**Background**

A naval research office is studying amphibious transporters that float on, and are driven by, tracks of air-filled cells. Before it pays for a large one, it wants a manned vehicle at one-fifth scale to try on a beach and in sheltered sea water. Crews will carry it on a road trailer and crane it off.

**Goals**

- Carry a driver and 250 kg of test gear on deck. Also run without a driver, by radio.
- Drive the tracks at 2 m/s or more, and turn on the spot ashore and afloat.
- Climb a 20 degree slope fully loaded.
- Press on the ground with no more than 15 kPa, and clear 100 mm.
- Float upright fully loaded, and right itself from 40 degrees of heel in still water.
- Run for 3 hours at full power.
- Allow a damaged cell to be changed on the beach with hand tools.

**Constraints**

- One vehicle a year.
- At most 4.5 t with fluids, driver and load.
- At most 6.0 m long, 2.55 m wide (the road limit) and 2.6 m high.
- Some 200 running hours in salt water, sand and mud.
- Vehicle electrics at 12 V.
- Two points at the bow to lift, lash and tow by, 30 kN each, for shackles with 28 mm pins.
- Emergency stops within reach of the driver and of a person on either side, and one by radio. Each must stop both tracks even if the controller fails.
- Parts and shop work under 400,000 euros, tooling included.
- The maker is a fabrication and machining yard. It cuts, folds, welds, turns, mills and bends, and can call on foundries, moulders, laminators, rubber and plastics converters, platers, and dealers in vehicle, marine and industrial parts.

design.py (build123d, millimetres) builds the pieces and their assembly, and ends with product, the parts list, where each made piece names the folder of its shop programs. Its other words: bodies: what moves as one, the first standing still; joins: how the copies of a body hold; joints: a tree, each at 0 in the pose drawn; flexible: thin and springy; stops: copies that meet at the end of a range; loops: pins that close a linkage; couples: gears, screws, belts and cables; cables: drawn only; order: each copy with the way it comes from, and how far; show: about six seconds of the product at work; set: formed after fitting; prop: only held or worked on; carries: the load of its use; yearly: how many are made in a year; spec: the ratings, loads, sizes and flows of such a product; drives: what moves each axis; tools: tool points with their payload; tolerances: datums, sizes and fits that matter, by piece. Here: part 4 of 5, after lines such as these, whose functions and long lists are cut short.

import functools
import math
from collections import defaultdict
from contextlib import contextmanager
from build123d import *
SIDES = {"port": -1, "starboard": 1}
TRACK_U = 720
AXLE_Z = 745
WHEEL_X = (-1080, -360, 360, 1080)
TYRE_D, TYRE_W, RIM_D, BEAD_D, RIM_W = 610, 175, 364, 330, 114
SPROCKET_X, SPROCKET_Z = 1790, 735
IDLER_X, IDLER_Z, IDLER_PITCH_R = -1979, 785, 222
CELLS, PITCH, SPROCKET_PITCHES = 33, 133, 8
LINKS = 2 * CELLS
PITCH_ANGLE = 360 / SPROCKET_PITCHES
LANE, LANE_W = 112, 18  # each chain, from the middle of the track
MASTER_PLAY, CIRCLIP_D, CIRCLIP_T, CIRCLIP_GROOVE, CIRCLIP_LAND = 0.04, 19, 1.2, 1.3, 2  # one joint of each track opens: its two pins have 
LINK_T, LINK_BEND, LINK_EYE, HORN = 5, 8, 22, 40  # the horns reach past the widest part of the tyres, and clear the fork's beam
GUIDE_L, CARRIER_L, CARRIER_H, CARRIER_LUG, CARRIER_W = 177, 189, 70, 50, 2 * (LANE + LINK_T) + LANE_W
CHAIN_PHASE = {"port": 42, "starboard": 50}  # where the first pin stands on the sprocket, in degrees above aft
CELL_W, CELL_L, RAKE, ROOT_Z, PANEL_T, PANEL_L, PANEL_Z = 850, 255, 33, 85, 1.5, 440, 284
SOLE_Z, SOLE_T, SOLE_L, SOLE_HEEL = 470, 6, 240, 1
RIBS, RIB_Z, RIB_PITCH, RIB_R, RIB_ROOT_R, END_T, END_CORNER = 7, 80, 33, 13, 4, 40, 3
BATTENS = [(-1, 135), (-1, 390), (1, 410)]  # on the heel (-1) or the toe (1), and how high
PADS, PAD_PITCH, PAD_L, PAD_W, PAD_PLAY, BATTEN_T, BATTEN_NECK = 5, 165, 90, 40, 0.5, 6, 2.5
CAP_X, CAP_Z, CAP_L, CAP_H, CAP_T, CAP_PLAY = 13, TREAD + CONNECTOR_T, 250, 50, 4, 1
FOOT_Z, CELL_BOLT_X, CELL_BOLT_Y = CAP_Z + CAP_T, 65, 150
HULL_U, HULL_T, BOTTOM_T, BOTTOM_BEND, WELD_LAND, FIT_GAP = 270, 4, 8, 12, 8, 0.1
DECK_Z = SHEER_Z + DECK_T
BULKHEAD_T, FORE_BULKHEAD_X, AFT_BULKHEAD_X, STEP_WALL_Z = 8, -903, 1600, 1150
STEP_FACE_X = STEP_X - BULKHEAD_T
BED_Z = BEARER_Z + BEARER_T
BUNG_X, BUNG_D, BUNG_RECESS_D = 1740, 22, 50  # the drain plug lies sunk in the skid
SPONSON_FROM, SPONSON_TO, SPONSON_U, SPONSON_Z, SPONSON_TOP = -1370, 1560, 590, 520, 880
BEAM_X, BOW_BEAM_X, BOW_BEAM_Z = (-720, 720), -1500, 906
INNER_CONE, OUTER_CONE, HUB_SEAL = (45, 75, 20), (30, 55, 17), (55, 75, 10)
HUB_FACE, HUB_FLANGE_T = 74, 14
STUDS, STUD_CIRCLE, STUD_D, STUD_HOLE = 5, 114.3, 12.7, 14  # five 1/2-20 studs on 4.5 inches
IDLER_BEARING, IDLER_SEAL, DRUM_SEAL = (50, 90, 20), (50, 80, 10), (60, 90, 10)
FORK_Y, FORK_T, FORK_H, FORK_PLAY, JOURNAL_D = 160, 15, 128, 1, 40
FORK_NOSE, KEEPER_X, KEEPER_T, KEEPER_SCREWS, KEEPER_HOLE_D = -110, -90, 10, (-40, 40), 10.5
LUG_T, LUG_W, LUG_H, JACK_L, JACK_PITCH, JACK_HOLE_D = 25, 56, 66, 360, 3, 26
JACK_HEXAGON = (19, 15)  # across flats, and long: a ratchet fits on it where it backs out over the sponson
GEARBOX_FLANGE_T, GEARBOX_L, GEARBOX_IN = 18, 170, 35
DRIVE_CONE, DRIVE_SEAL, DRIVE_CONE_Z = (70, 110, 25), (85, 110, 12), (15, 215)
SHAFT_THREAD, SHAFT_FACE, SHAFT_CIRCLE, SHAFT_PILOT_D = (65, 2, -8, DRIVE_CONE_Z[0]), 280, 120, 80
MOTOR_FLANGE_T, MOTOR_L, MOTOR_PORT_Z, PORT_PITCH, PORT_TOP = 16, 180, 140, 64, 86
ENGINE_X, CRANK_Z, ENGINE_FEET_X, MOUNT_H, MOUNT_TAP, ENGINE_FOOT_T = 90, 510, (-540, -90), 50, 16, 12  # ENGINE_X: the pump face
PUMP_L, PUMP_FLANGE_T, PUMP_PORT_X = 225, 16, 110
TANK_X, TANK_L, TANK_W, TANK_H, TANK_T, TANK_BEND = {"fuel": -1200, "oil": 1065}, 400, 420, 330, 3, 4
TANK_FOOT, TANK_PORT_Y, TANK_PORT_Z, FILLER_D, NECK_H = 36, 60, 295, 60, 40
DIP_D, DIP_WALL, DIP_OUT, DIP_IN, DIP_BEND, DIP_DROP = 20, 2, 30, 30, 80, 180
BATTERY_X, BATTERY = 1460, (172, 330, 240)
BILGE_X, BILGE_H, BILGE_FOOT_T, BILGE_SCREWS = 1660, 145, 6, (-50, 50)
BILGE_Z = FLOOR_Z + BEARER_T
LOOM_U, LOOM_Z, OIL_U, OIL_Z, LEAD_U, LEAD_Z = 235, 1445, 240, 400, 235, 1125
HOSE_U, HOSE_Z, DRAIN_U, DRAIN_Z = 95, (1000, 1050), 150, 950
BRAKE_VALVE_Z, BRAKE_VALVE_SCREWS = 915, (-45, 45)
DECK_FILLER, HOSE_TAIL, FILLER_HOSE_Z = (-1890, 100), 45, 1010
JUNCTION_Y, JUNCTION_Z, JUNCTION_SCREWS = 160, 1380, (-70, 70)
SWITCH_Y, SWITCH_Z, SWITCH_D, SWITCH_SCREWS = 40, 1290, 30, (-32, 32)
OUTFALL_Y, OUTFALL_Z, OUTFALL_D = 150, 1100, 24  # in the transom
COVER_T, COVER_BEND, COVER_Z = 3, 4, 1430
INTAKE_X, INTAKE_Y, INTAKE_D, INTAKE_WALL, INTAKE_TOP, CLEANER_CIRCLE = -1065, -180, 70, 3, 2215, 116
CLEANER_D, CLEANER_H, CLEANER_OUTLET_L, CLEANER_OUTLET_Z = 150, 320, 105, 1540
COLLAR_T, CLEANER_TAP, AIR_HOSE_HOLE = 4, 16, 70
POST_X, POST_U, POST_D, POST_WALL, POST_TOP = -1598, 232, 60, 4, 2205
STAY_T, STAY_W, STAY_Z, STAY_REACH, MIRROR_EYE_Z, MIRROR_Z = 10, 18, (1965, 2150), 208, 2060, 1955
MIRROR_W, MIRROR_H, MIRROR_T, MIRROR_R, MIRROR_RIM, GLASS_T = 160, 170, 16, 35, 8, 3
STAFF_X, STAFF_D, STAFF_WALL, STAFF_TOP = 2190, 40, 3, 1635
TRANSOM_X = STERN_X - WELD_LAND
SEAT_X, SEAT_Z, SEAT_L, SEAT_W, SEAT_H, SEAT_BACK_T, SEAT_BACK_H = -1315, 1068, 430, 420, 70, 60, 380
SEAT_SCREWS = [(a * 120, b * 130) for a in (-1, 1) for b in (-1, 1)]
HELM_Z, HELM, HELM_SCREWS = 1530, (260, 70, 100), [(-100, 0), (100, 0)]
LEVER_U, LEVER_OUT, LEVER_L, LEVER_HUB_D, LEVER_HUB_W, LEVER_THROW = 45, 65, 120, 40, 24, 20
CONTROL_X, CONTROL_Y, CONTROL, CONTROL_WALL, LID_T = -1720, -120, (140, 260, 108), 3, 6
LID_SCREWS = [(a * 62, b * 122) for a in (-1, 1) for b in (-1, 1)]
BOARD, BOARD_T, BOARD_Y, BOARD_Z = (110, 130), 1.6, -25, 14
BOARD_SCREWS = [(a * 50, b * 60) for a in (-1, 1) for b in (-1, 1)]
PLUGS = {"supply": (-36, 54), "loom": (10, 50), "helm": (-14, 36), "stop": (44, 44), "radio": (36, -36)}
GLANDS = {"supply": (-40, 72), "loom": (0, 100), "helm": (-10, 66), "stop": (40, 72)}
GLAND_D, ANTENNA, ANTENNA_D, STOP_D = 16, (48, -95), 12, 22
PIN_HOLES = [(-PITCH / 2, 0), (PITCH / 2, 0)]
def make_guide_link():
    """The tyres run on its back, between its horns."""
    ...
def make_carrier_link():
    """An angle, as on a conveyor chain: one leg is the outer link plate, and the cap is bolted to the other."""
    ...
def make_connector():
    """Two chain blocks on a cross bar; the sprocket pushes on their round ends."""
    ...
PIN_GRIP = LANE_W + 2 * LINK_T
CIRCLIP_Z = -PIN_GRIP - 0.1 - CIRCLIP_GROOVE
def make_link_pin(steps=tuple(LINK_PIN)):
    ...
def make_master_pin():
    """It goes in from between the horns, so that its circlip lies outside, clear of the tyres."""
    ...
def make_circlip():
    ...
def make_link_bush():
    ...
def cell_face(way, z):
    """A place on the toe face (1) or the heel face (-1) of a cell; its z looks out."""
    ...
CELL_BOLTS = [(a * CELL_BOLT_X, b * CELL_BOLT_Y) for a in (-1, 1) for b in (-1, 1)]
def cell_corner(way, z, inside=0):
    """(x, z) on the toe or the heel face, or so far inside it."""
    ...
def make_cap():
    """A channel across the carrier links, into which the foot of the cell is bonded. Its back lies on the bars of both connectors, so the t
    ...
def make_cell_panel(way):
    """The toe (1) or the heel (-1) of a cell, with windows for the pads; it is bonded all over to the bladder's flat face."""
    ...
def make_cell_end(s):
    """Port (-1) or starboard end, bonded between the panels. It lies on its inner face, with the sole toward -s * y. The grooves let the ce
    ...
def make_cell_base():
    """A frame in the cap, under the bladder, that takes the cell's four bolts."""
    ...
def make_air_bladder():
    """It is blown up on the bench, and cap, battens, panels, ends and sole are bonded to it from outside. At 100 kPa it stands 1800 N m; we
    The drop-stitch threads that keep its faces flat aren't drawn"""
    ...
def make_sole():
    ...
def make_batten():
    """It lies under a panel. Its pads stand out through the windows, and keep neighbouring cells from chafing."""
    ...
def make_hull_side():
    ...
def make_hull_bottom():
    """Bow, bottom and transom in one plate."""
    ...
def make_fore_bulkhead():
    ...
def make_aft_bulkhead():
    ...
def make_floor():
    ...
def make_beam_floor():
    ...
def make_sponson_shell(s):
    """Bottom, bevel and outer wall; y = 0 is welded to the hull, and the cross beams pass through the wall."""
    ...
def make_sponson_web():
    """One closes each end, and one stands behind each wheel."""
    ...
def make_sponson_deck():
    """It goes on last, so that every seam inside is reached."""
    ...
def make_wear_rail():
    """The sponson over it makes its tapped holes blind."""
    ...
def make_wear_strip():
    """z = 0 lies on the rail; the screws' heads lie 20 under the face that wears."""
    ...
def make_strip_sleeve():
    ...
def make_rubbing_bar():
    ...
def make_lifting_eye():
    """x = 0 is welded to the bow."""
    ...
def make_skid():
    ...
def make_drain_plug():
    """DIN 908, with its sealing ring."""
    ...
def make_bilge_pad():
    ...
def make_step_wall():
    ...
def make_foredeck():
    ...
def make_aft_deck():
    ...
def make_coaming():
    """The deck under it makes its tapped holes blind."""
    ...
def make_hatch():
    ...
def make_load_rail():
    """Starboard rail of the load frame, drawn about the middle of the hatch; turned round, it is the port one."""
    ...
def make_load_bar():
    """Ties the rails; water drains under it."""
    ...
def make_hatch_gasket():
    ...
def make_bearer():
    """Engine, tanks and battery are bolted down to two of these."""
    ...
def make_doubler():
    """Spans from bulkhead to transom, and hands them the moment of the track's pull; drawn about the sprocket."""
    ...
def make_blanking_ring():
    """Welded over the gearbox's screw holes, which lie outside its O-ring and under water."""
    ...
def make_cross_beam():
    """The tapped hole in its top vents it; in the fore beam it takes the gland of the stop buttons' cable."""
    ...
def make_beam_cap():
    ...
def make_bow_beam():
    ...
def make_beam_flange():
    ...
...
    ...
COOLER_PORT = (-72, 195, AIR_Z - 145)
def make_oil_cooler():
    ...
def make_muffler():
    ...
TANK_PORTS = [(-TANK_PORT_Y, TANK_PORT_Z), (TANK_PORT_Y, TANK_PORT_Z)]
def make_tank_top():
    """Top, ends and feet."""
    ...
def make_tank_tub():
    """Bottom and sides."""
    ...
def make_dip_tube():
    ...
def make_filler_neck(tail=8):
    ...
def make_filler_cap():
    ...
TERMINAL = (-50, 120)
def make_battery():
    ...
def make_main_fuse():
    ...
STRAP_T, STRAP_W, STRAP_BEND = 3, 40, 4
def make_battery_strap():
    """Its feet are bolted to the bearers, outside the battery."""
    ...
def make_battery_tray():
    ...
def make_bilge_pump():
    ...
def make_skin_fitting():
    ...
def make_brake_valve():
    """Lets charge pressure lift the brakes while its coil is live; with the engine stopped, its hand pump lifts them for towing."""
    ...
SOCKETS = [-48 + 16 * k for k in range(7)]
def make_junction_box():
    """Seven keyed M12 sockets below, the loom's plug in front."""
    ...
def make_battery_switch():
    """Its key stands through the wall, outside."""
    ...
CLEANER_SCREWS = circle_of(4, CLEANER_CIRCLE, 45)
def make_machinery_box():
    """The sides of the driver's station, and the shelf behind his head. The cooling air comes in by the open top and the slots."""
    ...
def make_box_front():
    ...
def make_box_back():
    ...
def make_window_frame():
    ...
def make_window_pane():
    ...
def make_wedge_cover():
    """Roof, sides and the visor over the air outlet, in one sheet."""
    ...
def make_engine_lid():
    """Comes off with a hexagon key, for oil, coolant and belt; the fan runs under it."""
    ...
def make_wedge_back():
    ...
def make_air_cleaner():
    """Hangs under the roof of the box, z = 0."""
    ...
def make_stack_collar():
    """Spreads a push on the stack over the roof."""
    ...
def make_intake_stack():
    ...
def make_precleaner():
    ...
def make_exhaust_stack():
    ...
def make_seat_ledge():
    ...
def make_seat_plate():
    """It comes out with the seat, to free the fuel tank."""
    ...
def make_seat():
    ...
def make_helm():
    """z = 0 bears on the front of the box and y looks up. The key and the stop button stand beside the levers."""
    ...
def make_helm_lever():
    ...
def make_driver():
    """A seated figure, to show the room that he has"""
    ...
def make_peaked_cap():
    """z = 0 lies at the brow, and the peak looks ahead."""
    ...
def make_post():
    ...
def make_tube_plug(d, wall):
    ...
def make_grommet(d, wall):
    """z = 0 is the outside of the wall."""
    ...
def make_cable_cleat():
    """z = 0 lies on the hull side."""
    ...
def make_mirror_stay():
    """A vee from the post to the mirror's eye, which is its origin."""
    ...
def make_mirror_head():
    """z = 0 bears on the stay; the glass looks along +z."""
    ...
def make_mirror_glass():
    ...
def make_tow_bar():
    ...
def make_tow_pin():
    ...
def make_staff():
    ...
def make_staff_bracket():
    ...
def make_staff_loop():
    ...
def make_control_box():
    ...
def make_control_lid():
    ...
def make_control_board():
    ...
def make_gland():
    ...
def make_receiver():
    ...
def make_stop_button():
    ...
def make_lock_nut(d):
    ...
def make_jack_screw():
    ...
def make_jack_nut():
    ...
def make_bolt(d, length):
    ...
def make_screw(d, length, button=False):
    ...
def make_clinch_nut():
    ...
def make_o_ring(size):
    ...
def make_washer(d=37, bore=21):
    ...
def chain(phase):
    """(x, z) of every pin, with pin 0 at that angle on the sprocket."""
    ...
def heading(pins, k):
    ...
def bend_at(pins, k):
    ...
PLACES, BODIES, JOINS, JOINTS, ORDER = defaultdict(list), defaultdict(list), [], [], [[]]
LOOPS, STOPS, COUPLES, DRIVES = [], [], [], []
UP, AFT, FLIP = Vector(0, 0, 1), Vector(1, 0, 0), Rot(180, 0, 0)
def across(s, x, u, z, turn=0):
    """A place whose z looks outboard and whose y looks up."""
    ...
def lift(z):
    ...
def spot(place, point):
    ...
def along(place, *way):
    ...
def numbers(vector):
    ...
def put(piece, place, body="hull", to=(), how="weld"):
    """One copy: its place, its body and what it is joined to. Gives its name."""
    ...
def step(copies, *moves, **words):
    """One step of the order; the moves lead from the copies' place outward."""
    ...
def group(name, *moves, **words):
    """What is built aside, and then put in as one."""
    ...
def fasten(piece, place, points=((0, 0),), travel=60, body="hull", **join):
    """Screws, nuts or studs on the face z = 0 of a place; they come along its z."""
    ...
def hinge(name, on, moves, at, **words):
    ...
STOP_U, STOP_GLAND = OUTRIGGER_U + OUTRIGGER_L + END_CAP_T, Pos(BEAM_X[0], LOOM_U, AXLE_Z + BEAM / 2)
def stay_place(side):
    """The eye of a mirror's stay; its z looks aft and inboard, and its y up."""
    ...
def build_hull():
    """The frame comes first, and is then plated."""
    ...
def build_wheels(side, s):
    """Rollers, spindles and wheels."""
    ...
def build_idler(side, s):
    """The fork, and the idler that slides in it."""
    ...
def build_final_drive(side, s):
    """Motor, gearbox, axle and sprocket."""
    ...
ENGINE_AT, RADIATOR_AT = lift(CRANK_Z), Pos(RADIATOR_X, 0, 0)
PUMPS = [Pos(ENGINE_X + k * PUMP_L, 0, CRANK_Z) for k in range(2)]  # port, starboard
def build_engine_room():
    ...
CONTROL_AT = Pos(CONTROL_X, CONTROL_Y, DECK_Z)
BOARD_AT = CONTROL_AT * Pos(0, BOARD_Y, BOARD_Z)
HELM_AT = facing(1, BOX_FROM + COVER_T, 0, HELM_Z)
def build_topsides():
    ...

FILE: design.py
def build_mirror(side):
    place = stay_place(side) * Pos(0, MIRROR_Z - MIRROR_EYE_Z, STAY_T / 2)
    step([put("Mirror head", place), put("Mirror glass", place * lift(MIRROR_T - GLASS_T))], along(place, 0, 0, 50))
    fasten("Screw M8x25", stay_place(side) * FLIP * lift(STAY_T / 2))


def build_track(side, s):
    """The lower run is riveted on the bench and the vehicle set on it. The length over the fork, whose arms hide its pins, comes riveted too; the rest follows round the wheels, and two master pins close it. Each cell is built on the bench, in its cap, slid in from the side and bolted to its links."""
    pins, y = chain(CHAIN_PHASE[side]), s * TRACK_U
    links = [f"{side} link {k}" for k in range(LINKS)]
    places = [Pos(pins[k][0], y, pins[k][1]) * Rot(0, -heading(pins, k), 0) * Pos(PITCH / 2, 0, 0) for k in range(LINKS)]
    eyes = {e: [across(e, x, 0, 0) for x, _ in PIN_HOLES] for e in (-1, 1)}

    def connector(k):
        with group(links[k], along(places[k], 0, 0, 100)):
            blocks = step(put("Connector", places[k], links[k]))
            for e in eyes:
                step([put("Link bush", places[k] * eye * lift(LANE), links[k], [blocks], "press") for eye in eyes[e]], Vector(0, 30 * e, 0))

    def carrier(k, master=False):
        link, place = links[k], places[k]
        guide, = fasten("Guide link", place, travel=100, body=link)
        for e in eyes:
            outer = step(put("Carrier link", place * Pos(0, e * (CARRIER_W / 2 - LINK_T), CAP_Z) * Rot(0, 0, 90 + 90 * e) * FLIP, link), along(place, 0, 0, 100))
            rivets = step([put("Link pin", place * eye * lift(CARRIER_W / 2), link, [guide], "stake") for eye in eyes[e][master:]], Vector(0, 85 * e, 0))
            JOINS.append([outer, rivets[-1], "press"])
            if master:
                seat = place * eyes[e][0] * lift(CARRIER_W / 2 - PIN_GRIP) * FLIP
                pin = step(put("Master pin", seat, link), Vector(0, -40 * e, 0), along(place, 0, 0, -40), Vector(0, 600 * s, 0))
                fasten("Circlip", seat * lift(CIRCLIP_Z + CIRCLIP_T) * FLIP, travel=20, body=link, to=[pin], how="snap")

    lower = [k for k in range(0, LINKS, 2) if pins[k][1] < AXLE_Z and SPONSON_FROM - PITCH < places[k].position.X < SPONSON_TO + PITCH]
    upper = [k for k in range(0, LINKS, 2) if pins[k][1] > AXLE_Z and IDLER_X + FORK_NOSE < places[k].position.X < BOW_BEAM_X + FORK_H / 2 + PITCH]
    between = []
    for name, run, way in (("lower run", lower, -UP), ("fork run", upper, UP)):
        with group(f"{side} {name}", 200 * way):
            for k in range(run[0] - 1, run[-1] + 2, 2):
                connector(k)
                between.append(k)
            for k in run:
                carrier(k)
    for k in range(1, LINKS, 2):
        if k not in between:
            connector(k)
    last = min((k for k in range(0, LINKS, 2) if pins[k][1] > AXLE_Z), key=lambda k: abs(pins[k][0]))  # on the top run, where a hand reaches in between two tyres
    for k in ((last + n) % LINKS for n in range(2, LINKS + 1, 2)):
        if k not in lower + upper:
            carrier(k, k == last)

    for link, place in zip(links[::2], places[::2]):
        with group(f"{link} cell", Vector(0, s * CELL_W, 0)):
            cap = step(put("Cap", place * Pos(CAP_X, 0, CAP_Z) * Rot(0, 0, 90), link))
            fasten("Cell base", place * lift(FOOT_Z), body=link, to=[cap], how="glue")
            cell, = fasten("Air bladder", place, body=link, to=[cap], how="glue")
            for name, way in (("Cell heel", -1), ("Cell toe", 1)):
                face = place * cell_face(way, PANEL_Z) * lift(-PANEL_T)
                step([put("Batten", place * cell_face(*at) * lift(-PANEL_T - BATTEN_NECK), link, [cell], "glue") for at in BATTENS if at[0] == way], along(face, 0, 0, 20))
                fasten(name, face, travel=20, body=link, to=[cell], how="glue")
            for end, e in SIDES.items():
                fasten(f"{end.title()} cell end", place * Pos(0, e * (CELL_W / 2 - END_T), 0) * Rot(-90 * e, 0, 0), travel=40, body=link, to=[cell], how="glue")
            fasten("Sole", place * Pos(cell_corner(-1, SOLE_Z)[0] + SOLE_HEEL + SOLE_L / 2, 0, SOLE_Z), travel=20, body=link, to=[cell], how="glue")
        for e in eyes:  # the inboard bolts are tightened as each cell comes round the bow; here they come in between cell and hull
            detour = [along(place, 0, e * (TRACK_U - CELL_BOLT_Y - HULL_U - 15), LINK_T + 1), along(place, 0, 0, SOLE_Z)] if e != s else []
            step([put("Bolt M8x20", place * Pos(x, y, CAP_Z - LINK_T) * FLIP, link) for x, y in CELL_BOLTS if e * y > 0], along(place, 0, 0, -21), *detour)
    join_track(side, pins, links)


BOW_LINK, SPROCKET_LINKS = 33, range(-2, 5)  # the connector that lies foremost on the idler, and the links that the sprocket carries


def pin_sense(k):
    """1 if pin k hangs link k on the link before it, -1 the other way round, and 0 where the runs meet the links on the sprocket."""
    first, last = SPROCKET_LINKS.start % LINKS, SPROCKET_LINKS.stop
    return 0 if k in (first, last) else 1 if 1 < k < last or BOW_LINK < k < first else -1


def join_track(side, pins, links):
    at = [(x, SIDES[side] * TRACK_U, z) for x, z in pins]
    hinge(f"{side} seat", f"{side} sprocket", links[1], at[1], limp=True, range=[-40, 0.1])
    hinge(f"{side} bow seat", "hull", links[BOW_LINK], (IDLER_X, SIDES[side] * TRACK_U, IDLER_Z), limp=True, range=[-60, 60])
    for k in range(LINKS):
        if sense := pin_sense(k):
            limits = [round(sense * (limit - bend_at(pins, k)), 4) for limit in (0, PITCH_ANGLE + 3)]
            hinge(f"{side} pin {k}", *(links[k - 1], links[k])[::sense], at[k], limp=True, range=sorted(limits))
        else:
            LOOPS.append({"between": [links[k - 1], links[k]], "at": numbers(at[k]), "axis": [0, 1, 0]})


build_hull()
build_engine_room()
for side, s in SIDES.items():
    build_final_drive(side, s)
    build_wheels(side, s)
    build_idler(side, s)
build_topsides()
for side, s in SIDES.items():
    build_track(side, s)
    build_mirror(side)




def show(*moves):
    turn, run, steps = dict.fromkeys(SIDES, 0), dict.fromkeys(SIDES, 0), []

    def pose(side):
        drawn, now, way = chain(CHAIN_PHASE[side]), chain(CHAIN_PHASE[side] - turn[side]), run[side] * PITCH / PITCH_ANGLE
        wheels = {f"{side} wheel {k}": TYRE_D / 2 for k, _ in enumerate(WHEEL_X, 1)} | {f"{side} idler": IDLER_PITCH_R}
        return {f"{side} drive": turn[side], f"{side} seat": round(heading(drawn, 1) - heading(now, 1) - turn[side], 4), **{name: round(math.degrees(way / r), 1) for name, r in wheels.items()},
                f"{side} bow seat": round(heading(drawn, BOW_LINK) - heading(now, BOW_LINK), 4),
                **{f"{side} pin {k}": round(sense * (bend_at(now, k) - bend_at(drawn, k)), 4) for k in range(LINKS) if (sense := pin_sense(k))}}

    for frames, *rates in moves:
        levers = {f"{side} lever": math.copysign(LEVER_THROW / 2, rate) for side, rate in zip(SIDES, rates)}
        for _ in range(frames):
            again = {}
            for side, rate in zip(SIDES, rates):
                if not 0 <= CHAIN_PHASE[side] - turn[side] - rate <= 2 * PITCH_ANGLE:
                    turn[side] -= math.copysign(2 * PITCH_ANGLE, rate)
                    again |= pose(side)
                turn[side] += rate
                run[side] += rate
            steps += [{"move": again, "seconds": 0.001, "steady": True}] if again else []
            steps.append({"move": pose("port") | pose("starboard") | levers, "seconds": 0.099 if again else 0.1, "steady": True})
    return steps


# Hoses and cables. Their end fittings, and the ties that bundle them between grommets and cleats, are left out


def cable(d, *corners, finish="black rubber"):
    """A run through corners, each rounded to three diameters and a little more."""
    corners = [Vector(c) for c in corners]
    ways = [(b - a).normalized() for a, b in zip(corners, corners[1:])]
    through = [(corners[0], ways[0])]
    for corner, before, after in zip(corners[1:], ways, ways[1:]):
        reach = 3.1 * d * math.tan(math.radians(before.get_angle(after)) / 2)
        through += [(corner - reach * before, before), (corner + reach * after, after)]
    through.append((corners[-1], ways[-1]))
    return {"d": d, "finish": finish, "through": [["hull", numbers(point), numbers(way)] for point, way in through]}


def at_height(point, z):
    return Vector(*tuple(point)[:2], z)


MOTORS = [across(s, SPROCKET_X, HULL_U - GEARBOX_IN, SPROCKET_Z) for s in SIDES.values()]
TANK_PORT = {fluid: [Vector(TANK_X[fluid] + e * (TANK_L / 2 + DIP_OUT), y, BED_Z + z) for y, z in TANK_PORTS] for fluid, e in (("fuel", 1), ("oil", -1))}
BRAKE_VALVE_X = AFT_BULKHEAD_X + BULKHEAD_T

def oil_hoses():
    """Two closed loops. The pumps share their case and charge gallery: the rear one draws for both, and the drains leave the front one and return through the cooler."""
    hoses = []
    for s, pump, motor in zip(SIDES.values(), PUMPS, MOTORS):
        for e, z in zip((1, -1), HOSE_Z):
            start, end = spot(pump, (PUMP_PORT_X + e * PORT_PITCH / 2, 0, PORT_TOP)), spot(motor, (s * e * PORT_PITCH / 2, PORT_TOP, -MOTOR_PORT_Z))
            hoses.append(cable(30, start, at_height(start, z), (pump.position.X + 350, s * HOSE_U, z), at_height(end, z), end))
        start, end = spot(motor, DRAIN_PORT), spot(pump, PUMP_PORTS[1])
        hoses.append(cable(16, start, at_height(start, DRAIN_Z), (end.X + 320, s * DRAIN_U, DRAIN_Z), (end.X + 100, end.Y, DRAIN_Z), at_height(end, DRAIN_Z), end))
        start, x = spot(motor, (*BRAKE_PORT, -12)), BRAKE_VALVE_X + 28
        hoses.append(cable(10, start, (start.X, s * 180, start.Z), (x, s * 180, start.Z), (x, s * 180, BRAKE_VALVE_Z), (x, s * 32, BRAKE_VALVE_Z)))
    (suction, back), inlet = TANK_PORT["oil"], spot(PUMPS[1], PUMP_SUCTION)
    hoses.append(cable(24, suction, (758, suction.Y, suction.Z), (758, -220, suction.Z), (inlet.X, -220, inlet.Z), inlet))
    charge = spot(PUMPS[1], PUMP_PORTS[0])
    hoses.append(cable(10, charge, at_height(charge, BRAKE_VALVE_Z), (charge.X, -190, BRAKE_VALVE_Z), (1300, -190, BRAKE_VALVE_Z), (1300, 0, BRAKE_VALVE_Z), (BRAKE_VALVE_X, 0, BRAKE_VALVE_Z)))
    x, end = BRAKE_VALVE_X + 22, spot(MOTORS[0], (0, 0, -MOTOR_L))  # the brakes set by draining into the port motor's case
    hoses.append(cable(10, (x, 0, BRAKE_VALVE_Z - 30), (x, 0, end.Z), (end.X, 0, end.Z), end))
    x, y, z = COOLER_PORT
    cooler = {s: [(-1230, s * OIL_U, OIL_Z), (-1230, s * OIL_U, z), (-1060, s * y, z), (FORE_BULKHEAD_X + x, s * y, z)] for s in SIDES.values()}
    drain = spot(PUMPS[0], PUMP_PORTS[0])
    hoses.append(cable(22, drain, at_height(drain, 720), (drain.X, -OIL_U, 720), (drain.X, -OIL_U, OIL_Z), *cooler[-1]))
    hoses.append(cable(22, back, (758, back.Y, back.Z), (758, OIL_U, back.Z), (758, OIL_U, OIL_Z), *cooler[1]))
    return hoses


def engine_hoses():
    hot, cold = spot(RADIATOR_AT, RADIATOR_INLET), spot(RADIATOR_AT, RADIATOR_OUTLET)
    outlet, inlet, intake, exhaust = (spot(ENGINE_AT, p) for p in (WATER_OUTLET, WATER_INLET, TURBO_INLET, TURBO_OUTLET))
    hoses = [cable(40, outlet, at_height(outlet, hot.Z), hot), cable(40, cold, at_height(cold, inlet.Z), inlet)]
    for start, port, x, y in zip(TANK_PORT["fuel"], FUEL_PORTS, (-780, -810), (222, 240)):
        end = spot(ENGINE_AT, port)
        hoses.append(cable(12, start, (x, start.Y, start.Z), (x, y, start.Z), (end.X, y, start.Z), (end.X, y, end.Z), end))
    hoses.append(cable(62, (INTAKE_X + CLEANER_OUTLET_L, INTAKE_Y, CLEANER_OUTLET_Z), at_height(intake, CLEANER_OUTLET_Z), intake))
    hoses.append(cable(54, exhaust, at_height(MUFFLER_INLET, exhaust.Z), MUFFLER_INLET, finish="stainless steel 304"))
    neck = Vector(TANK_X["fuel"], 0, BED_Z + TANK_H + NECK_H)
    hoses.append(cable(FILLER_D, neck, at_height(neck, FILLER_HOSE_Z), (DECK_FILLER[0], 0, FILLER_HOSE_Z), (*DECK_FILLER, 1330), (*DECK_FILLER, DECK_Z - HOSE_TAIL)))
    bilge = Vector(BILGE_X, 0, BILGE_Z + BILGE_H)
    hoses.append(cable(20, bilge, at_height(bilge, 480), (1930, OUTFALL_Y, 640), (1930, OUTFALL_Y, OUTFALL_Z), (TRANSOM_X - 40, OUTFALL_Y, OUTFALL_Z)))
    return hoses


def battery_cables():
    plus, minus = (Vector(BATTERY_X + TERMINAL[0], s * TERMINAL[1], BED_Z + STRAP_T + BATTERY[2] + h) for s, h in ((1, 45), (-1, 20)))
    live, switched, z = *(Vector(STEP_FACE_X - 54, SWITCH_Y + e * 14, SWITCH_Z) for e in (1, -1)), LEAD_Z - 30
    starter, earth = spot(ENGINE_AT, STARTER), spot(ENGINE_AT, EARTH_STUD)
    return [cable(12, plus, at_height(plus, z), (400, plus.Y, z), (140, live.Y, z), (140, live.Y, SWITCH_Z), live, finish="red plastic"),
            cable(12, switched, (100, switched.Y, SWITCH_Z), (100, switched.Y, 1040), (20, starter.Y, 1040), at_height(starter, 1040), starter, finish="red plastic"),
            cable(12, minus, at_height(minus, z), (620, -LEAD_U, z), (340, -LEAD_U, z), (340, -LEAD_U, 790), at_height(earth, 790), earth)]  # well clear of the exhaust


def junction_leads():
    """One lead from each socket: engine, two pumps, bilge pump, brake valve, two speed sensors."""
    sockets = [Vector(STEP_FACE_X - 24, JUNCTION_Y + y, JUNCTION_Z - 44) for y in SOCKETS]
    ends, leads = [spot(ENGINE_AT, ENGINE_PLUG), *(spot(pump, PUMP_PLUG) for pump in PUMPS)], []
    for socket, end, z in zip(sockets, ends, (1310, 940, 915)):
        leads.append(cable(6, socket, at_height(socket, z), at_height(end, z), end))
    ends = [Vector(BILGE_X - 20, 0, BILGE_Z + BILGE_H - 13), Vector(BRAKE_VALVE_X + 22, 0, BRAKE_VALVE_Z + 85), *(spot(motor, (0, SENSOR_SEAT + 26, SENSOR_Z)) for motor in MOTORS)]
    for k, (socket, end) in enumerate(zip(sockets[3:], ends)):
        x, z = BRAKE_VALVE_X + 40 + 18 * k, LEAD_Z + 7 * (k - 1.5)
        down = [(x, 60, z), (x, 60, 400), at_height(end, 400)] if k == 0 else [at_height(end, z)]
        leads.append(cable(6, socket, at_height(socket, z), (400, LEAD_U, z), (x, LEAD_U, z), *down, end))
    return leads


def into_control_box(name, depth, shift=(0, 0)):
    """The last corners of a cable: up through deck and gland, and down onto its plug."""
    gland, plug = spot(CONTROL_AT * Pos(*shift), GLANDS[name]), spot(BOARD_AT * Pos(*shift), (*PLUGS[name], BOARD_T))
    return [at_height(gland, depth), at_height(gland, DECK_Z + 70), at_height(plug, DECK_Z + 70), plug]


def past_the_driver(name, z, depth):
    """A cable keeps to the hull side until it is under the foredeck, and crosses to its gland there."""
    below, *rest = into_control_box(name, depth)
    return [(below.X, LOOM_U, z), below, *rest]


def control_cables():
    loom = Vector(STEP_FACE_X - 56, JUNCTION_Y, JUNCTION_Z)
    tap, gland = spot(ENGINE_AT, POWER_TAP), STOP_GLAND.position
    port, starboard = (Vector(gland.X, s * (STOP_U - 50), AXLE_Z) for s in SIDES.values())  # the two buttons lie in series
    cables = [cable(10, loom, loom - 80 * AFT, (-100, LOOM_U, LOOM_Z + 8), *past_the_driver("loom", LOOM_Z + 8, 1420)),
              cable(6.5, tap, at_height(tap, 1050), (tap.X, LOOM_U, 1050), (tap.X, LOOM_U, LOOM_Z - 1), *past_the_driver("supply", LOOM_Z - 1, 1395)),
              cable(6, starboard + 4 * UP, at_height(gland, AXLE_Z + 4), at_height(gland, LOOM_Z - 9), *past_the_driver("stop", LOOM_Z - 9, 1370)),
              cable(6, starboard - 4 * UP, port - 4 * UP)]
    helm = spot(HELM_AT, (0, -HELM[1] / 2, HELM[2] / 2))
    cables.append(cable(7, helm, at_height(helm, 1448), *into_control_box("helm", 1448)))
    radio, plug = spot(CONTROL_AT, (*ANTENNA, CONTROL[2] + LID_T - 14)), spot(BOARD_AT, (*PLUGS["radio"], BOARD_T))
    return [*cables, cable(5, radio, at_height(radio, DECK_Z + 60), at_height(plug, DECK_Z + 60), plug)]


if __name__ == "__main__":
    assembly = Compound(children=[
        *[place * make_hull_bottom() for place in PLACES["Hull bottom"]],  # Hull bottom
        *[place * make_skid() for place in PLACES["Skid"]],  # Skid
        *[place * make_bilge_pad() for place in PLACES["Bilge pad"]],  # Bilge pad
        *[place * make_fore_bulkhead() for place in PLACES["Fore bulkhead"]],  # Fore bulkhead
        *[place * make_aft_bulkhead() for place in PLACES["Aft bulkhead"]],  # Aft bulkhead
        *[place * make_beam_floor() for place in PLACES["Beam floor"]],  # Beam floor
        *[place * make_floor() for place in PLACES["Floor"]],  # Floor
        *[place * make_bearer() for place in PLACES["Bearer"]],  # Bearer
        *[place * make_hull_side() for place in PLACES["Hull side"]],  # Hull side
        *[place * make_doubler() for place in PLACES["Doubler"]],  # Doubler
        *[place * make_blanking_ring() for place in PLACES["Blanking ring"]],  # Blanking ring
        *[place * make_rubbing_bar() for place in PLACES["Rubbing bar"]],  # Rubbing bar
        *[place * make_sponson_shell(-1) for place in PLACES["Port sponson"]],  # Port sponson
        *[place * make_sponson_shell(1) for place in PLACES["Starboard sponson"]],  # Starboard sponson
        *[place * make_sponson_web() for place in PLACES["Sponson web"]],  # Sponson web
        *[place * make_sponson_deck() for place in PLACES["Sponson deck"]],  # Sponson deck
        *[place * make_wear_rail() for place in PLACES["Wear rail"]],  # Wear rail
        *[place * make_wear_strip() for place in PLACES["Wear strip"]],  # Wear strip
        *[place * make_strip_sleeve() for place in PLACES["Strip sleeve"]],  # Strip sleeve
        *[place * make_screw(8, 20) for place in PLACES["Screw M8x20"]],  # Screw M8x20
        *[place * make_lifting_eye() for place in PLACES["Lifting eye"]],  # Lifting eye
        *[place * make_drain_plug() for place in PLACES["Drain plug"]],  # Drain plug
        *[place * make_step_wall() for place in PLACES["Step wall"]],  # Step wall
        *[place * make_foredeck() for place in PLACES["Foredeck"]],  # Foredeck
        *[place * make_aft_deck() for place in PLACES["Aft deck"]],  # Aft deck
        *[place * make_coaming() for place in PLACES["Coaming"]],  # Coaming
        *[place * make_filler_neck(HOSE_TAIL) for place in PLACES["Deck filler"]],  # Deck filler
        *[place * make_cross_beam() for place in PLACES["Cross beam"]],  # Cross beam
        *[place * make_beam_cap() for place in PLACES["Beam cap"]],  # Beam cap
        *[place * make_beam_flange() for place in PLACES["Beam flange"]],  # Beam flange
        *[place * make_bow_beam() for place in PLACES["Bow beam"]],  # Bow beam
        *[place * make_tow_bar() for place in PLACES["Tow bar"]],  # Tow bar
        *[place * make_tow_pin() for place in PLACES["Tow pin"]],  # Tow pin
        *[place * make_staff_bracket() for place in PLACES["Staff bracket"]],  # Staff bracket
        *[place * make_staff() for place in PLACES["Staff"]],  # Staff
        *[place * make_staff_loop() for place in PLACES["Staff loop"]],  # Staff loop
        *[place * make_post() for place in PLACES["Post"]],  # Post
        *[place * make_mirror_stay() for place in PLACES["Mirror stay"]],  # Mirror stay
        *[place * make_tube_plug(STAFF_D, STAFF_WALL) for place in PLACES["Staff plug"]],  # Staff plug
        *[place * make_tube_plug(POST_D, POST_WALL) for place in PLACES["Post plug"]],  # Post plug
        *[place * make_grommet(38, BULKHEAD_T) for place in PLACES["Grommet 38"]],  # Grommet 38
        *[place * make_grommet(32, BULKHEAD_T) for place in PLACES["Grommet 32"]],  # Grommet 32
        *[place * make_grommet(26, BULKHEAD_T) for place in PLACES["Grommet 26"]],  # Grommet 26
        *[place * make_filler_cap() for place in PLACES["Filler cap"]],  # Filler cap
        *[place * make_tank_top() for place in PLACES["Tank top"]],  # Tank top
        *[place * make_dip_tube() for place in PLACES["Dip tube"]],  # Dip tube
        *[place * make_tank_tub() for place in PLACES["Tank tub"]],  # Tank tub
        *[place * make_filler_neck() for place in PLACES["Hose neck"]],  # Hose neck
        *[place * make_screw(10, 16) for place in PLACES["Screw M10x16"]],  # Screw M10x16
        *[place * make_oil_cooler() for place in PLACES["Oil cooler"]],  # Oil cooler
        *[place * make_screw(8, 12) for place in PLACES["Screw M8x12"]],  # Screw M8x12
        *[place * make_radiator() for place in PLACES["Radiator"]],  # Radiator
        *[place * make_junction_box() for place in PLACES["Junction box"]],  # Junction box
        *[place * make_battery_switch() for place in PLACES["Battery switch"]],  # Battery switch
        *[place * make_skin_fitting() for place in PLACES["Skin fitting"]],  # Skin fitting
        *[place * make_bilge_pump() for place in PLACES["Bilge pump"]],  # Bilge pump
        *[place * make_screw(10, 20) for place in PLACES["Screw M10x20"]],  # Screw M10x20
        *[place * make_engine_mount() for place in PLACES["Engine mount"]],  # Engine mount
        *[place * make_engine() for place in PLACES["Engine"]],  # Engine
        *[place * make_screw(10, 25) for place in PLACES["Screw M10x25"]],  # Screw M10x25
        *[place * make_pump() for place in PLACES["Pump"]],  # Pump
        *[place * make_screw(12, 35) for place in PLACES["Screw M12x35"]],  # Screw M12x35
        *[place * make_muffler() for place in PLACES["Muffler"]],  # Muffler
        *[place * make_filler_neck() for place in PLACES["Filler neck"]],  # Filler neck
        *[place * make_battery_tray() for place in PLACES["Battery tray"]],  # Battery tray
        *[place * make_battery() for place in PLACES["Battery"]],  # Battery
        *[place * make_battery_strap() for place in PLACES["Battery strap"]],  # Battery strap
        *[place * make_main_fuse() for place in PLACES["Main fuse"]],  # Main fuse
        *[place * make_brake_valve() for place in PLACES["Brake valve"]],  # Brake valve
        *[place * make_cable_cleat() for place in PLACES["Cable cleat"]],  # Cable cleat
        *[place * make_gearbox_case() for place in PLACES["Gearbox case"]],  # Gearbox case
        *[place * make_gearbox_input() for place in PLACES["Gearbox input"]],  # Gearbox input
        *[place * make_gearbox_output() for place in PLACES["Gearbox output"]],  # Gearbox output
        *[place * make_o_ring(SEAL_RING) for place in PLACES["Gearbox seal"]],  # Gearbox seal
        *[place * make_o_ring(AXLE_RING) for place in PLACES["Axle ring"]],  # Axle ring
        *[place * make_screw(16, 40) for place in PLACES["Screw M16x40"]],  # Screw M16x40
        *[place * make_axle_housing() for place in PLACES["Axle housing"]],  # Axle housing
        *[place * make_taper_ring(DRIVE_CONE, False) for place in PLACES["Drive bearing inner ring"]],  # Drive bearing inner ring
        *[place * make_taper_ring(DRIVE_CONE, True) for place in PLACES["Drive bearing outer ring"]],  # Drive bearing outer ring
        *[place * make_lip_seal(DRIVE_SEAL) for place in PLACES["Drive seal"]],  # Drive seal
        *[place * make_drive_shaft() for place in PLACES["Drive shaft"]],  # Drive shaft
        *[place * make_tab_washer() for place in PLACES["Tab washer"]],  # Tab washer
        *[place * make_shaft_nut() for place in PLACES["Shaft nut"]],  # Shaft nut
        *[place * make_screw(12, 40) for place in PLACES["Screw M12x40"]],  # Screw M12x40
        *[place * make_sprocket_drum() for place in PLACES["Sprocket drum"]],  # Sprocket drum
        *[place * make_sprocket_web() for place in PLACES["Sprocket web"]],  # Sprocket web
        *[place * make_sprocket_disc() for place in PLACES["Sprocket disc"]],  # Sprocket disc
        *[place * make_screw(16, 35) for place in PLACES["Screw M16x35"]],  # Screw M16x35
        *[place * make_motor_case() for place in PLACES["Motor case"]],  # Motor case
        *[place * make_motor_shaft() for place in PLACES["Motor shaft"]],  # Motor shaft
        *[place * make_speed_sensor() for place in PLACES["Speed sensor"]],  # Speed sensor
        *[place * make_stub_pad() for place in PLACES["Stub pad"]],  # Stub pad
        *[place * make_outrigger() for place in PLACES["Outrigger"]],  # Outrigger
        *[place * make_outrigger_cap() for place in PLACES["Outrigger cap"]],  # Outrigger cap
        *[place * make_outrigger_cap(STOP_D) for place in PLACES["Stop cap"]],  # Stop cap
        *[place * make_roller_cheek() for place in PLACES["Roller cheek"]],  # Roller cheek
        *[place * make_roller_tyre() for place in PLACES["Roller tyre"]],  # Roller tyre
        *[place * make_roller_core() for place in PLACES["Roller core"]],  # Roller core
        *[place * make_roller_sleeve() for place in PLACES["Roller sleeve"]],  # Roller sleeve
        *[place * make_bolt(16, 100) for place in PLACES["Bolt M16x100"]],  # Bolt M16x100
        *[place * make_lock_nut(16) for place in PLACES["Lock nut M16"]],  # Lock nut M16
        *[place * make_bolt(16, 55) for place in PLACES["Bolt M16x55"]],  # Bolt M16x55
        *[place * make_stub_flange() for place in PLACES["Stub flange"]],  # Stub flange
        *[place * make_spindle() for place in PLACES["Spindle"]],  # Spindle
        *[place * make_cone_spacer() for place in PLACES["Cone spacer"]],  # Cone spacer
        *[place * make_bolt(12, 30) for place in PLACES["Bolt M12x30"]],  # Bolt M12x30
        *[place * make_hub() for place in PLACES["Hub"]],  # Hub
        *[place * make_wheel_stud() for place in PLACES["Wheel stud"]],  # Wheel stud
        *[place * make_taper_ring(INNER_CONE, False) for place in PLACES["Inner hub bearing inner ring"]],  # Inner hub bearing inner ring
        *[place * make_taper_ring(INNER_CONE, True) for place in PLACES["Inner hub bearing outer ring"]],  # Inner hub bearing outer ring
        *[place * make_taper_ring(OUTER_CONE, False) for place in PLACES["Outer hub bearing inner ring"]],  # Outer hub bearing inner ring
        *[place * make_taper_ring(OUTER_CONE, True) for place in PLACES["Outer hub bearing outer ring"]],  # Outer hub bearing outer ring
        *[place * make_lip_seal(HUB_SEAL) for place in PLACES["Hub seal"]],  # Hub seal
        *[place * make_washer() for place in PLACES["Washer M20"]],  # Washer M20
        *[place * make_lock_nut(20) for place in PLACES["Spindle nut"]],  # Spindle nut
        *[place * make_grease_cap() for place in PLACES["Grease cap"]],  # Grease cap
        *[place * make_rim() for place in PLACES["Rim"]],  # Rim
        *[place * make_tyre() for place in PLACES["Tyre"]],  # Tyre
        *[place * make_wheel_nut() for place in PLACES["Wheel nut"]],  # Wheel nut
        *[place * make_fork_beam() for place in PLACES["Fork beam"]],  # Fork beam
        *[place * make_fork_arm() for place in PLACES["Fork arm"]],  # Fork arm
        *[place * make_jack_lug() for place in PLACES["Jack lug"]],  # Jack lug
        *[place * make_fork_cap() for place in PLACES["Fork cap"]],  # Fork cap
        *[place * make_idler_drum() for place in PLACES["Idler drum"]],  # Idler drum
        *[place * make_idler_web() for place in PLACES["Idler web"]],  # Idler web
        *[place * make_idler_rim() for place in PLACES["Idler rim"]],  # Idler rim
        *[place * make_idler_hanger() for place in PLACES["Idler hanger"]],  # Idler hanger
        *[place * make_hanger_pin() for place in PLACES["Hanger pin"]],  # Hanger pin
        *[place * make_axle_washer() for place in PLACES["Axle washer"]],  # Axle washer
        *[place * make_bolt(16, 40) for place in PLACES["Bolt M16x40"]],  # Bolt M16x40
        *[place * make_idler_disc() for place in PLACES["Idler disc"]],  # Idler disc
        *[place * make_idler_axle() for place in PLACES["Idler axle"]],  # Idler axle
        *[place * make_bearing_cartridge() for place in PLACES["Bearing cartridge"]],  # Bearing cartridge
        *[place * make_lip_seal(IDLER_SEAL) for place in PLACES["Idler seal"]],  # Idler seal
        *[place * make_ball_ring(IDLER_BEARING, False) for place in PLACES["Idler bearing inner ring"]],  # Idler bearing inner ring
        *[place * make_ball_ring(IDLER_BEARING, True) for place in PLACES["Idler bearing outer ring"]],  # Idler bearing outer ring
        *[place * make_lip_seal(DRUM_SEAL) for place in PLACES["Drum seal"]],  # Drum seal
        *[place * make_bolt(10, 25) for place in PLACES["Bolt M10x25"]],  # Bolt M10x25
        *[place * make_slot_keeper() for place in PLACES["Slot keeper"]],  # Slot keeper
        *[place * make_jack_screw() for place in PLACES["Jack screw"]],  # Jack screw
        *[place * make_jack_nut() for place in PLACES["Jack nut"]],  # Jack nut
        *[place * make_hatch_gasket() for place in PLACES["Hatch gasket"]],  # Hatch gasket
        *[place * make_hatch() for place in PLACES["Hatch"]],  # Hatch
        *[place * make_screw(6, 12, button=True) for place in PLACES["Button screw M6x12"]],  # Button screw M6x12
        *[place * make_load_rail() for place in PLACES["Load rail"]],  # Load rail
        *[place * make_load_bar() for place in PLACES["Load bar"]],  # Load bar
        *[place * make_screw(6, 16, button=True) for place in PLACES["Button screw M6x16"]],  # Button screw M6x16
        *[place * make_machinery_box() for place in PLACES["Machinery box"]],  # Machinery box
        *[place * make_box_front() for place in PLACES["Box front"]],  # Box front
        *[place * make_box_back() for place in PLACES["Box back"]],  # Box back
        *[place * make_stack_collar() for place in PLACES["Stack collar"]],  # Stack collar
        *[place * make_intake_stack() for place in PLACES["Intake stack"]],  # Intake stack
        *[place * make_grommet(AIR_HOSE_HOLE, COVER_T) for place in PLACES["Grommet 70"]],  # Grommet 70
        *[place * make_window_pane() for place in PLACES["Window pane"]],  # Window pane
        *[place * make_window_frame() for place in PLACES["Window frame"]],  # Window frame
        *[place * make_air_cleaner() for place in PLACES["Air cleaner"]],  # Air cleaner
        *[place * make_screw(6, 20, button=True) for place in PLACES["Button screw M6x20"]],  # Button screw M6x20
        *[place * make_seat_ledge() for place in PLACES["Seat ledge"]],  # Seat ledge
        *[place * make_seat_plate() for place in PLACES["Seat plate"]],  # Seat plate
        *[place * make_seat() for place in PLACES["Seat"]],  # Seat
        *[place * make_driver() for place in PLACES["Driver"]],  # Driver
        *[place * make_peaked_cap() for place in PLACES["Peaked cap"]],  # Peaked cap
        *[place * make_helm() for place in PLACES["Helm"]],  # Helm
        *[place * make_helm_lever() for place in PLACES["Helm lever"]],  # Helm lever
        *[place * make_wedge_cover() for place in PLACES["Wedge cover"]],  # Wedge cover
        *[place * make_wedge_back() for place in PLACES["Wedge back"]],  # Wedge back
        *[place * make_clinch_nut() for place in PLACES["Clinch nut"]],  # Clinch nut
        *[place * make_engine_lid() for place in PLACES["Engine lid"]],  # Engine lid
        *[place * make_bolt(6, 10) for place in PLACES["Bolt M6x10"]],  # Bolt M6x10
        *[place * make_precleaner() for place in PLACES["Precleaner"]],  # Precleaner
        *[place * make_exhaust_stack() for place in PLACES["Exhaust stack"]],  # Exhaust stack
        *[place * make_mirror_head() for place in PLACES["Mirror head"]],  # Mirror head
        *[place * make_mirror_glass() for place in PLACES["Mirror glass"]],  # Mirror glass
        *[place * make_screw(8, 25) for place in PLACES["Screw M8x25"]],  # Screw M8x25
        *[place * make_stop_button() for place in PLACES["Stop button"]],  # Stop button
        *[place * make_control_box() for place in PLACES["Control box"]],  # Control box
        *[place * make_screw(6, 10, button=True) for place in PLACES["Button screw M6x10"]],  # Button screw M6x10
        *[place * make_gland() for place in PLACES["Gland"]],  # Gland
        *[place * make_control_board() for place in PLACES["Control board"]],  # Control board
        *[place * make_screw(3, 8) for place in PLACES["Screw M3x8"]],  # Screw M3x8
        *[place * make_control_lid() for place in PLACES["Control lid"]],  # Control lid
        *[place * make_screw(4, 16) for place in PLACES["Screw M4x16"]],  # Screw M4x16
        *[place * make_receiver() for place in PLACES["Receiver"]],  # Receiver
        *[place * make_connector() for place in PLACES["Connector"]],  # Connector
        *[place * make_link_bush() for place in PLACES["Link bush"]],  # Link bush
        *[place * make_cap() for place in PLACES["Cap"]],  # Cap
        *[place * make_carrier_link() for place in PLACES["Carrier link"]],  # Carrier link
        *[place * make_guide_link() for place in PLACES["Guide link"]],  # Guide link
        *[place * make_link_pin() for place in PLACES["Link pin"]],  # Link pin
        *[place * make_master_pin() for place in PLACES["Master pin"]],  # Master pin
        *[place * make_circlip() for place in PLACES["Circlip"]],  # Circlip
        *[place * make_cell_base() for place in PLACES["Cell base"]],  # Cell base
        *[place * make_bolt(8, 20) for place in PLACES["Bolt M8x20"]],  # Bolt M8x20
        *[place * make_cell_panel(-1) for place in PLACES["Cell heel"]],  # Cell heel
        *[place * make_cell_panel(1) for place in PLACES["Cell toe"]],  # Cell toe
        *[place * make_air_bladder() for place in PLACES["Air bladder"]],  # Air bladder
        *[place * make_cell_end(-1) for place in PLACES["Port cell end"]],  # Port cell end
        *[place * make_cell_end(1) for place in PLACES["Starboard cell end"]],  # Starboard cell end
        *[place * make_sole() for place in PLACES["Sole"]],  # Sole
        *[place * make_batten() for place in PLACES["Batten"]],  # Batten
    ])

STEEL, STRONG_STEEL, STAINLESS, ALUMINIUM = "mild steel S235", "structural steel S355", "stainless steel 316", "aluminium 5052-H32"
BLACK, GREY, YELLOW, PALE = "#1c1e22 paint", "#4a4e55 paint", "#e0b552 paint", "#c9c9c4 paint"


def made(material, finish, *names):
    return {name: {"folder": name.lower().replace(" ", "_"), "material": material, "finish": finish} for name in names}


def bought(name, material, finish, grams, *threads):
    return {"bought": name, "material": material, "finish": finish, "grams": grams} | ({"threads": list(threads)} if threads else {})


def thread(male, d, pitch, start, end):
    return {"male": male, "d": d, "pitch": pitch, "from": list(start), "to": list(end)}


def tapped(d, pitch, points, z0, z1):
    return [thread(False, d, pitch, (*p, z0), (*p, z1)) for p in points]


def pad_threads(x, z):
    return [thread(False, 12, 1.75, (x, y, z), (x - 26, y, z)) for y, _ in SAE_B_HOLES]

def bearing_rings(piece, name, grams):
    return {f"{piece} {ring} ring": bought(name, "bearing steel 100Cr6", "steel", grams * share) for ring, share in (("inner", 0.65), ("outer", 0.35))}


def lip_seal(size, grams):
    return bought("double-lip shaft seal {} x {} x {}, NBR".format(*size), "rubber NBR", "black rubber", grams)


WHEEL = "trailer wheel 13 x 4.5, five holes on 114.3, with tyre ST175/80 R13"
ROLLER = "guide wheel 200 x 50 for 1000 kg, polyurethane on cast iron, with a greased bronze plain bearing and sleeve"
GEARBOX = "planetary gearbox 12:1, 3600 N m, with spring-applied multi-disc brake, SAE B input and output hub ISO 14 8 x 52 x 60"
MOTOR = "axial-piston hydraulic motor 50 cm3, 420 bar, SAE B, with speed ring"
MIRROR = f"rear-view mirror {MIRROR_W} x {MIRROR_H} with a tilting glass and an M8 eye"
CONTROL_HEAD = "twin-lever control head, 5 V Hall sensors, spring-centred, with key switch and emergency stop, IP67"
ENCLOSURE = "sealed enclosure 260 x 140 x 114, IP67, with lid gasket"

product = {
    "name": "Captive-air amphibious transporter, one-fifth-scale demonstrator",
    "yearly": 1,
    "pieces": {
        **made("rubber CR", "#2b3038 plastic", "Cell heel", "Cell toe"),
        **made("foam", "#2b3038 plastic", "Port cell end", "Starboard cell end"),
        **made("rubber NBR", "#77756c plastic", "Sole"),
        **made("PVC", "#a9abab plastic", "Batten"),
        **made(ALUMINIUM, "aluminium", "Tank top", "Tank tub", "Seat plate"),
        **made("aluminium 6061-T6", "anodised aluminium", "Cell base"),
        **made("aluminium 6061-T6", "dark grey anodised aluminium", "Cap"),
        **made(STEEL, GREY, "Connector"),
        **made(STRONG_STEEL, GREY, "Carrier link", "Guide link"),
        "Link pin": made(STAINLESS, STAINLESS, "Link pin")["Link pin"] | {"set": True},
        **made(STAINLESS, STAINLESS, "Master pin", "Strip sleeve", "Exhaust stack", "Staff", "Staff loop"),
        **made("phosphor bronze", "phosphor bronze", "Link bush"),
        **made("HDPE", "black plastic", "Wear strip"),
        **made(STEEL, BLACK, "Hull bottom", "Hull side", "Fore bulkhead", "Aft bulkhead", "Step wall", "Foredeck", "Aft deck", "Bearer", "Doubler", "Tow bar", "Tow pin", "Staff bracket",
               "Skid", "Floor", "Beam floor", "Bilge pad", "Blanking ring", "Coaming", "Load rail", "Load bar", "Wear rail", "Rubbing bar",
               "Seat ledge", "Idler rim", "Idler web", "Outrigger cap", "Stop cap", "Fork cap", "Roller cheek", "Slot keeper", "Idler drum", "Battery tray", "Battery strap"),
        **made(STRONG_STEEL, BLACK, "Cross beam", "Bow beam", "Beam flange", "Beam cap", "Outrigger", "Stub pad", "Stub flange", "Fork beam", "Fork arm", "Idler disc", "Idler hanger", "Hanger pin", "Axle washer",
               "Port sponson", "Starboard sponson", "Sponson web", "Sponson deck", "Lifting eye", "Sprocket drum", "Sprocket web", "Sprocket disc"),
        "Jack lug": made(STRONG_STEEL, BLACK, "Jack lug")["Jack lug"] | {"threads": tapped(24, JACK_PITCH, [(0, 0)], 0, LUG_T)},
        **made("steel C45", BLACK, "Hub", "Bearing cartridge", "Axle housing"),
        **made("steel C45", "blackened steel", "Cone spacer"),
        **made("alloy steel 42CrMo4", BLACK, "Spindle"),  # from bar that is sold quenched and tempered, about 30 HRC
        **made(STAINLESS, STAINLESS, "Idler axle"),
        **made("alloy steel 42CrMo4", "nickel", "Drive shaft"),
        **made(ALUMINIUM, GREY, "Hatch"),
        **made("foam", "black rubber", "Hatch gasket"),
        **made("aluminium 6061-T6", "aluminium", "Dip tube", "Intake stack"),
        **made(ALUMINIUM, YELLOW, "Machinery box", "Box front", "Box back", "Stack collar"),
        **made(ALUMINIUM, PALE, "Wedge cover", "Wedge back", "Engine lid"),
        **made(ALUMINIUM, BLACK, "Window frame"),
        **made("acrylic", "#b9bcbd plastic", "Window pane"),
        **made(STEEL, "#6d6a66 paint", "Post", "Mirror stay"),
        **made("FR4", "green plastic", "Control board"),
        "Air bladder": bought("drop-stitch air bladder 210 thick and 770 long, 100 kPa, with a valve", "fabric", "#3a3f47 plastic", 1500) | {"flexible": True},
        "Circlip": bought("circlip DIN 471 20 x 1.2", "stainless spring steel 301", STAINLESS, 1.4) | {"flexible": True},
        "Rim": bought(WHEEL, STEEL, "#c4c6ca paint", 6500),
        "Tyre": bought(WHEEL, "rubber", "black rubber", 7500),
        "Wheel stud": bought("wheel stud 1/2-20 x 38, knurled", "bolt steel 23MnB4", "zinc steel", 50, thread(True, STUD_D, 1.27, (0, 0, HUB_FLANGE_T), (0, 0, 38))),
        "Wheel nut": bought("wheel nut 1/2-20", "bolt steel 23MnB4", "zinc steel", 28, thread(False, STUD_D, 1.27, (0, 0, 0), (0, 0, 16))),
        "Grease cap": bought("hub cap 55, drive-in", "steel DC01", "zinc steel", 75),
        "Roller tyre": bought(ROLLER, "rubber PU", "#77797c plastic", 950),
        "Roller core": bought(ROLLER, "cast iron", "#2e3034 paint", 2700),
        "Roller sleeve": bought(ROLLER, STAINLESS, STAINLESS, 125),
        **bearing_rings("Inner hub bearing", "tapered roller bearing 32009", 340),
        **bearing_rings("Outer hub bearing", "tapered roller bearing 32006", 170),
        **bearing_rings("Drive bearing", "tapered roller bearing 32014", 840),
        **bearing_rings("Idler bearing", "ball bearing 6210-2RS C3", 460),
        "Hub seal": lip_seal(HUB_SEAL, 30),
        "Idler seal": lip_seal(IDLER_SEAL, 35),
        "Drum seal": lip_seal(DRUM_SEAL, 45),
        "Drive seal": lip_seal(DRIVE_SEAL, 60),
        "Tab washer": bought("lock washer MB13, DIN 5406, 65 x 92 x 1.5", "steel DC01", "steel", 30),
        "Shaft nut": bought("shaft nut KM13, M65 x 2", "steel C45", "steel", 200, thread(False, *SHAFT_THREAD[:2], (0, 0, 0), (0, 0, 14))),
        "Gearbox case": bought(GEARBOX, "cast iron", BLACK, 30000, *tapped(12, 1.75, HOUSING_BOLTS, GEARBOX_L, GEARBOX_L - 26), *tapped(12, 1.75, SAE_B_HOLES, -GEARBOX_IN, 26 - GEARBOX_IN)),
        "Gearbox input": bought(GEARBOX, "case-hardening steel 16MnCr5", "steel", 3800),
        "Gearbox output": bought(GEARBOX, "case-hardening steel 16MnCr5", "steel", 8500),
        "Gearbox seal": {"bought": "ORING {}x{}".format(*SEAL_RING), "material": "rubber NBR"},
        "Axle ring": {"bought": "ORING {}x{}".format(*AXLE_RING), "material": "rubber NBR"},
        "Motor case": bought(MOTOR, "cast iron", GREY, 12000, thread(False, 12, 1, (0, SENSOR_SEAT, SENSOR_Z), (0, SENSOR_SEAT - SENSOR_REACH, SENSOR_Z))),
        "Motor shaft": bought(MOTOR, "case-hardening steel 16MnCr5", "steel", 3300),
        "Speed sensor": bought("Hall speed sensor M12 x 1, 12 V, two channels, range 2 mm", STAINLESS, STAINLESS, 45, thread(True, 12, 1, (0, 0, 0), (0, 0, -SENSOR_REACH))),
        "Engine": bought("turbo-diesel 2.4 l, 44 kW, governed at 2700 rpm, with high fan, top service kit, 12 V starter, 60 A alternator, a two-pole outlet fused at 20 A, "
                         "senders for speed, coolant and oil pressure, and SAE B pump drive", "cast iron", "#3c5a78 paint", 250000, *pad_threads(ENGINE_X, 0)),
        "Engine mount": bought("rubber-metal engine mount 64 x 50, M10 stud and M10 socket", STEEL, "black rubber", 330, thread(True, 10, 1.5, (0, 0, 0), (0, 0, -12)), *tapped(10, 1.5, [(0, 0)], MOUNT_H, MOUNT_H - MOUNT_TAP)),
        "Pump": bought("section of a tandem closed-loop piston pump, 35 cm3, 420 bar, SAE B, with charge pump, reliefs, filter, bypass, temperature sender and 12 V proportional control", "cast iron", GREY, 27000, *pad_threads(PUMP_L, 0)),
        "Radiator": bought("radiator 45 kW with shroud and pressure cap", ALUMINIUM, BLACK, 16000),
        "Oil cooler": bought("oil cooler 12 kW", ALUMINIUM, BLACK, 8000),
        "Muffler": bought("muffler 150 x 380, lagged, with a band clamp on its outlet", "stainless steel 304", "stainless steel 304", 7000),
        "Air cleaner": bought("dry air cleaner 150 x 320 with a sealing socket for a 70 stack", "PP", "black plastic", 1900, *tapped(6, 1, CLEANER_SCREWS, 0, -CLEANER_TAP)),
        "Precleaner": bought("centrifugal precleaner with a band clamp for a 70 stack", "PP", "black plastic", 450),
        "Filler neck": bought("weld-in filler neck M60 x 2", "aluminium 6061-T6", "aluminium", 100, thread(True, FILLER_D, 2, (0, 0, NECK_H), (0, 0, NECK_H - 20))),
        "Hose neck": bought("weld-in neck for a 60 fuel hose", "aluminium 6061-T6", "aluminium", 100),
        "Deck filler": bought("weld-in filler neck M60 x 2 with hose tail", STEEL, BLACK, 480, thread(True, FILLER_D, 2, (0, 0, NECK_H), (0, 0, NECK_H - 20))),
        "Filler cap": bought("vented filler cap M60 x 2", "PA6", "black plastic", 60, thread(False, FILLER_D, 2, (0, 0, -14), (0, 0, 0))),
        "Battery": bought("AGM battery 12 V 100 Ah, group 31", "PP", "black plastic", 30000),
        "Main fuse": bought("battery terminal clamp with 300 A fuse", "PA6", "red plastic", 90),
        "Battery switch": bought("battery master switch 12 V 300 A, IP67", "PA6", "red plastic", 220),
        "Junction box": bought("distribution box, seven M12 sockets, IP67", "PA6", "#d9a521 plastic", 320),
        "Brake valve": bought("3/2 solenoid valve 12 V 18 W in a manifold with a hand pump", "aluminium 6061-T6", "aluminium", 950),
        "Bilge pump": bought("bilge pump 12 V 30 W with level switch and high-water contact", "ABS", "#c0281e plastic", 480),
        "Skin fitting": bought("skin fitting M24 with 20 hose tail and flap", "PA6", "black plastic", 20, thread(True, OUTFALL_D, 3, (0, 0, 0), (0, 0, -12))),
        "Drain plug": bought("screw plug DIN 908 M22 x 1.5 with sealing ring", STAINLESS, STAINLESS, 55, thread(True, BUNG_D, 1.5, (0, 0, 0), (0, 0, -14))),
        "Clinch nut": {"bought": "CLINCH M6"},
        "Seat": bought(f"low-back vinyl machine seat {SEAT_W} wide, on a steel pan", "PVC", "black plastic", 6000, *tapped(8, 1.25, SEAT_SCREWS, 0, 16)),
        "Driver": bought("the driver, seated", "fabric", "#9a6b58 plastic", 75000) | {"prop": True},
        "Peaked cap": bought("the driver's peaked cap", "fabric", "#e8cfa8 plastic", 80) | {"prop": True},
        "Helm": bought(CONTROL_HEAD, "PA6", "black plastic", 1300, *tapped(6, 1, HELM_SCREWS, 0, 16)),
        "Helm lever": bought(CONTROL_HEAD, "PA6", "black plastic", 90),
        "Mirror head": bought(MIRROR, "ASA", "#55565a plastic", 260, *tapped(8, 1.25, [(0, MIRROR_EYE_Z - MIRROR_Z)], 0, MIRROR_T)),
        "Mirror glass": bought(MIRROR, "glass", "chrome", 160),
        "Post plug": bought("push-in rubber tube plug 60", "rubber EPDM", "black rubber", 55),
        "Staff plug": bought("push-in rubber tube plug 40", "rubber EPDM", "black rubber", 22),
        **{name: bought(f"rubber {name.lower()}", "rubber NBR", "black rubber", int(name.split()[-1]) / 8) for name in PLACES if name.startswith("Grommet")},
        "Cable cleat": bought("bond-on cable cleat with stand-off and strap", "PA6", "black plastic", 18),
        "Stop button": bought("emergency stop 22, latching, one break contact, IP67", "PA6", "red plastic", 70, thread(True, STOP_D, 1.5, (0, 0, 0), (0, 0, -20))),
        "Control box": bought(ENCLOSURE, "aluminium A380", "#9a9b9d paint", 1150, *tapped(4, 0.7, LID_SCREWS, CONTROL[2], CONTROL[2] - 14),
                              *tapped(3, 0.5, [(x, y + BOARD_Y) for x, y in BOARD_SCREWS], BOARD_Z, BOARD_Z - 8), *tapped(GLAND_D, 1.5, GLANDS.values(), CONTROL_WALL, 0)),
        "Control lid": bought(ENCLOSURE, "aluminium A380", "#9a9b9d paint", 450, *tapped(ANTENNA_D, 1, [ANTENNA], LID_T, 0)),
        "Receiver": bought("fail-safe radio receiver 2.4 GHz, 5 V, with serial output and two stop contacts in series", "ABS", "black plastic", 90, thread(True, ANTENNA_D, 1, (0, 0, 0), (0, 0, -14))),
        "Gland": {"bought": f"GLAND M{GLAND_D}"},
        "Jack screw": bought(f"hexagon take-up screw M24 x {JACK_L}, 8.8, threaded to the head, {JACK_HEXAGON[0]} across flats", "bolt steel 23MnB4", "zinc steel", 1230, thread(True, 24, JACK_PITCH, (0, 0, 0), (0, 0, -JACK_L))),
        "Jack nut": {"bought": "ISO4032 M24"},
        "Spindle nut": {"bought": "ISO10511 M20x1.5"},
        "Washer M20": {"bought": "ISO7089 M20"},
        **{name: {"bought": f"{standard} {name.split()[-1]}"} for name in PLACES
           for kind, standard in (("Bolt M", "ISO4017"), ("Screw M", "ISO4762"), ("Button screw M", "ISO7380"), ("Lock nut M", "ISO10511")) if name.startswith(kind)},
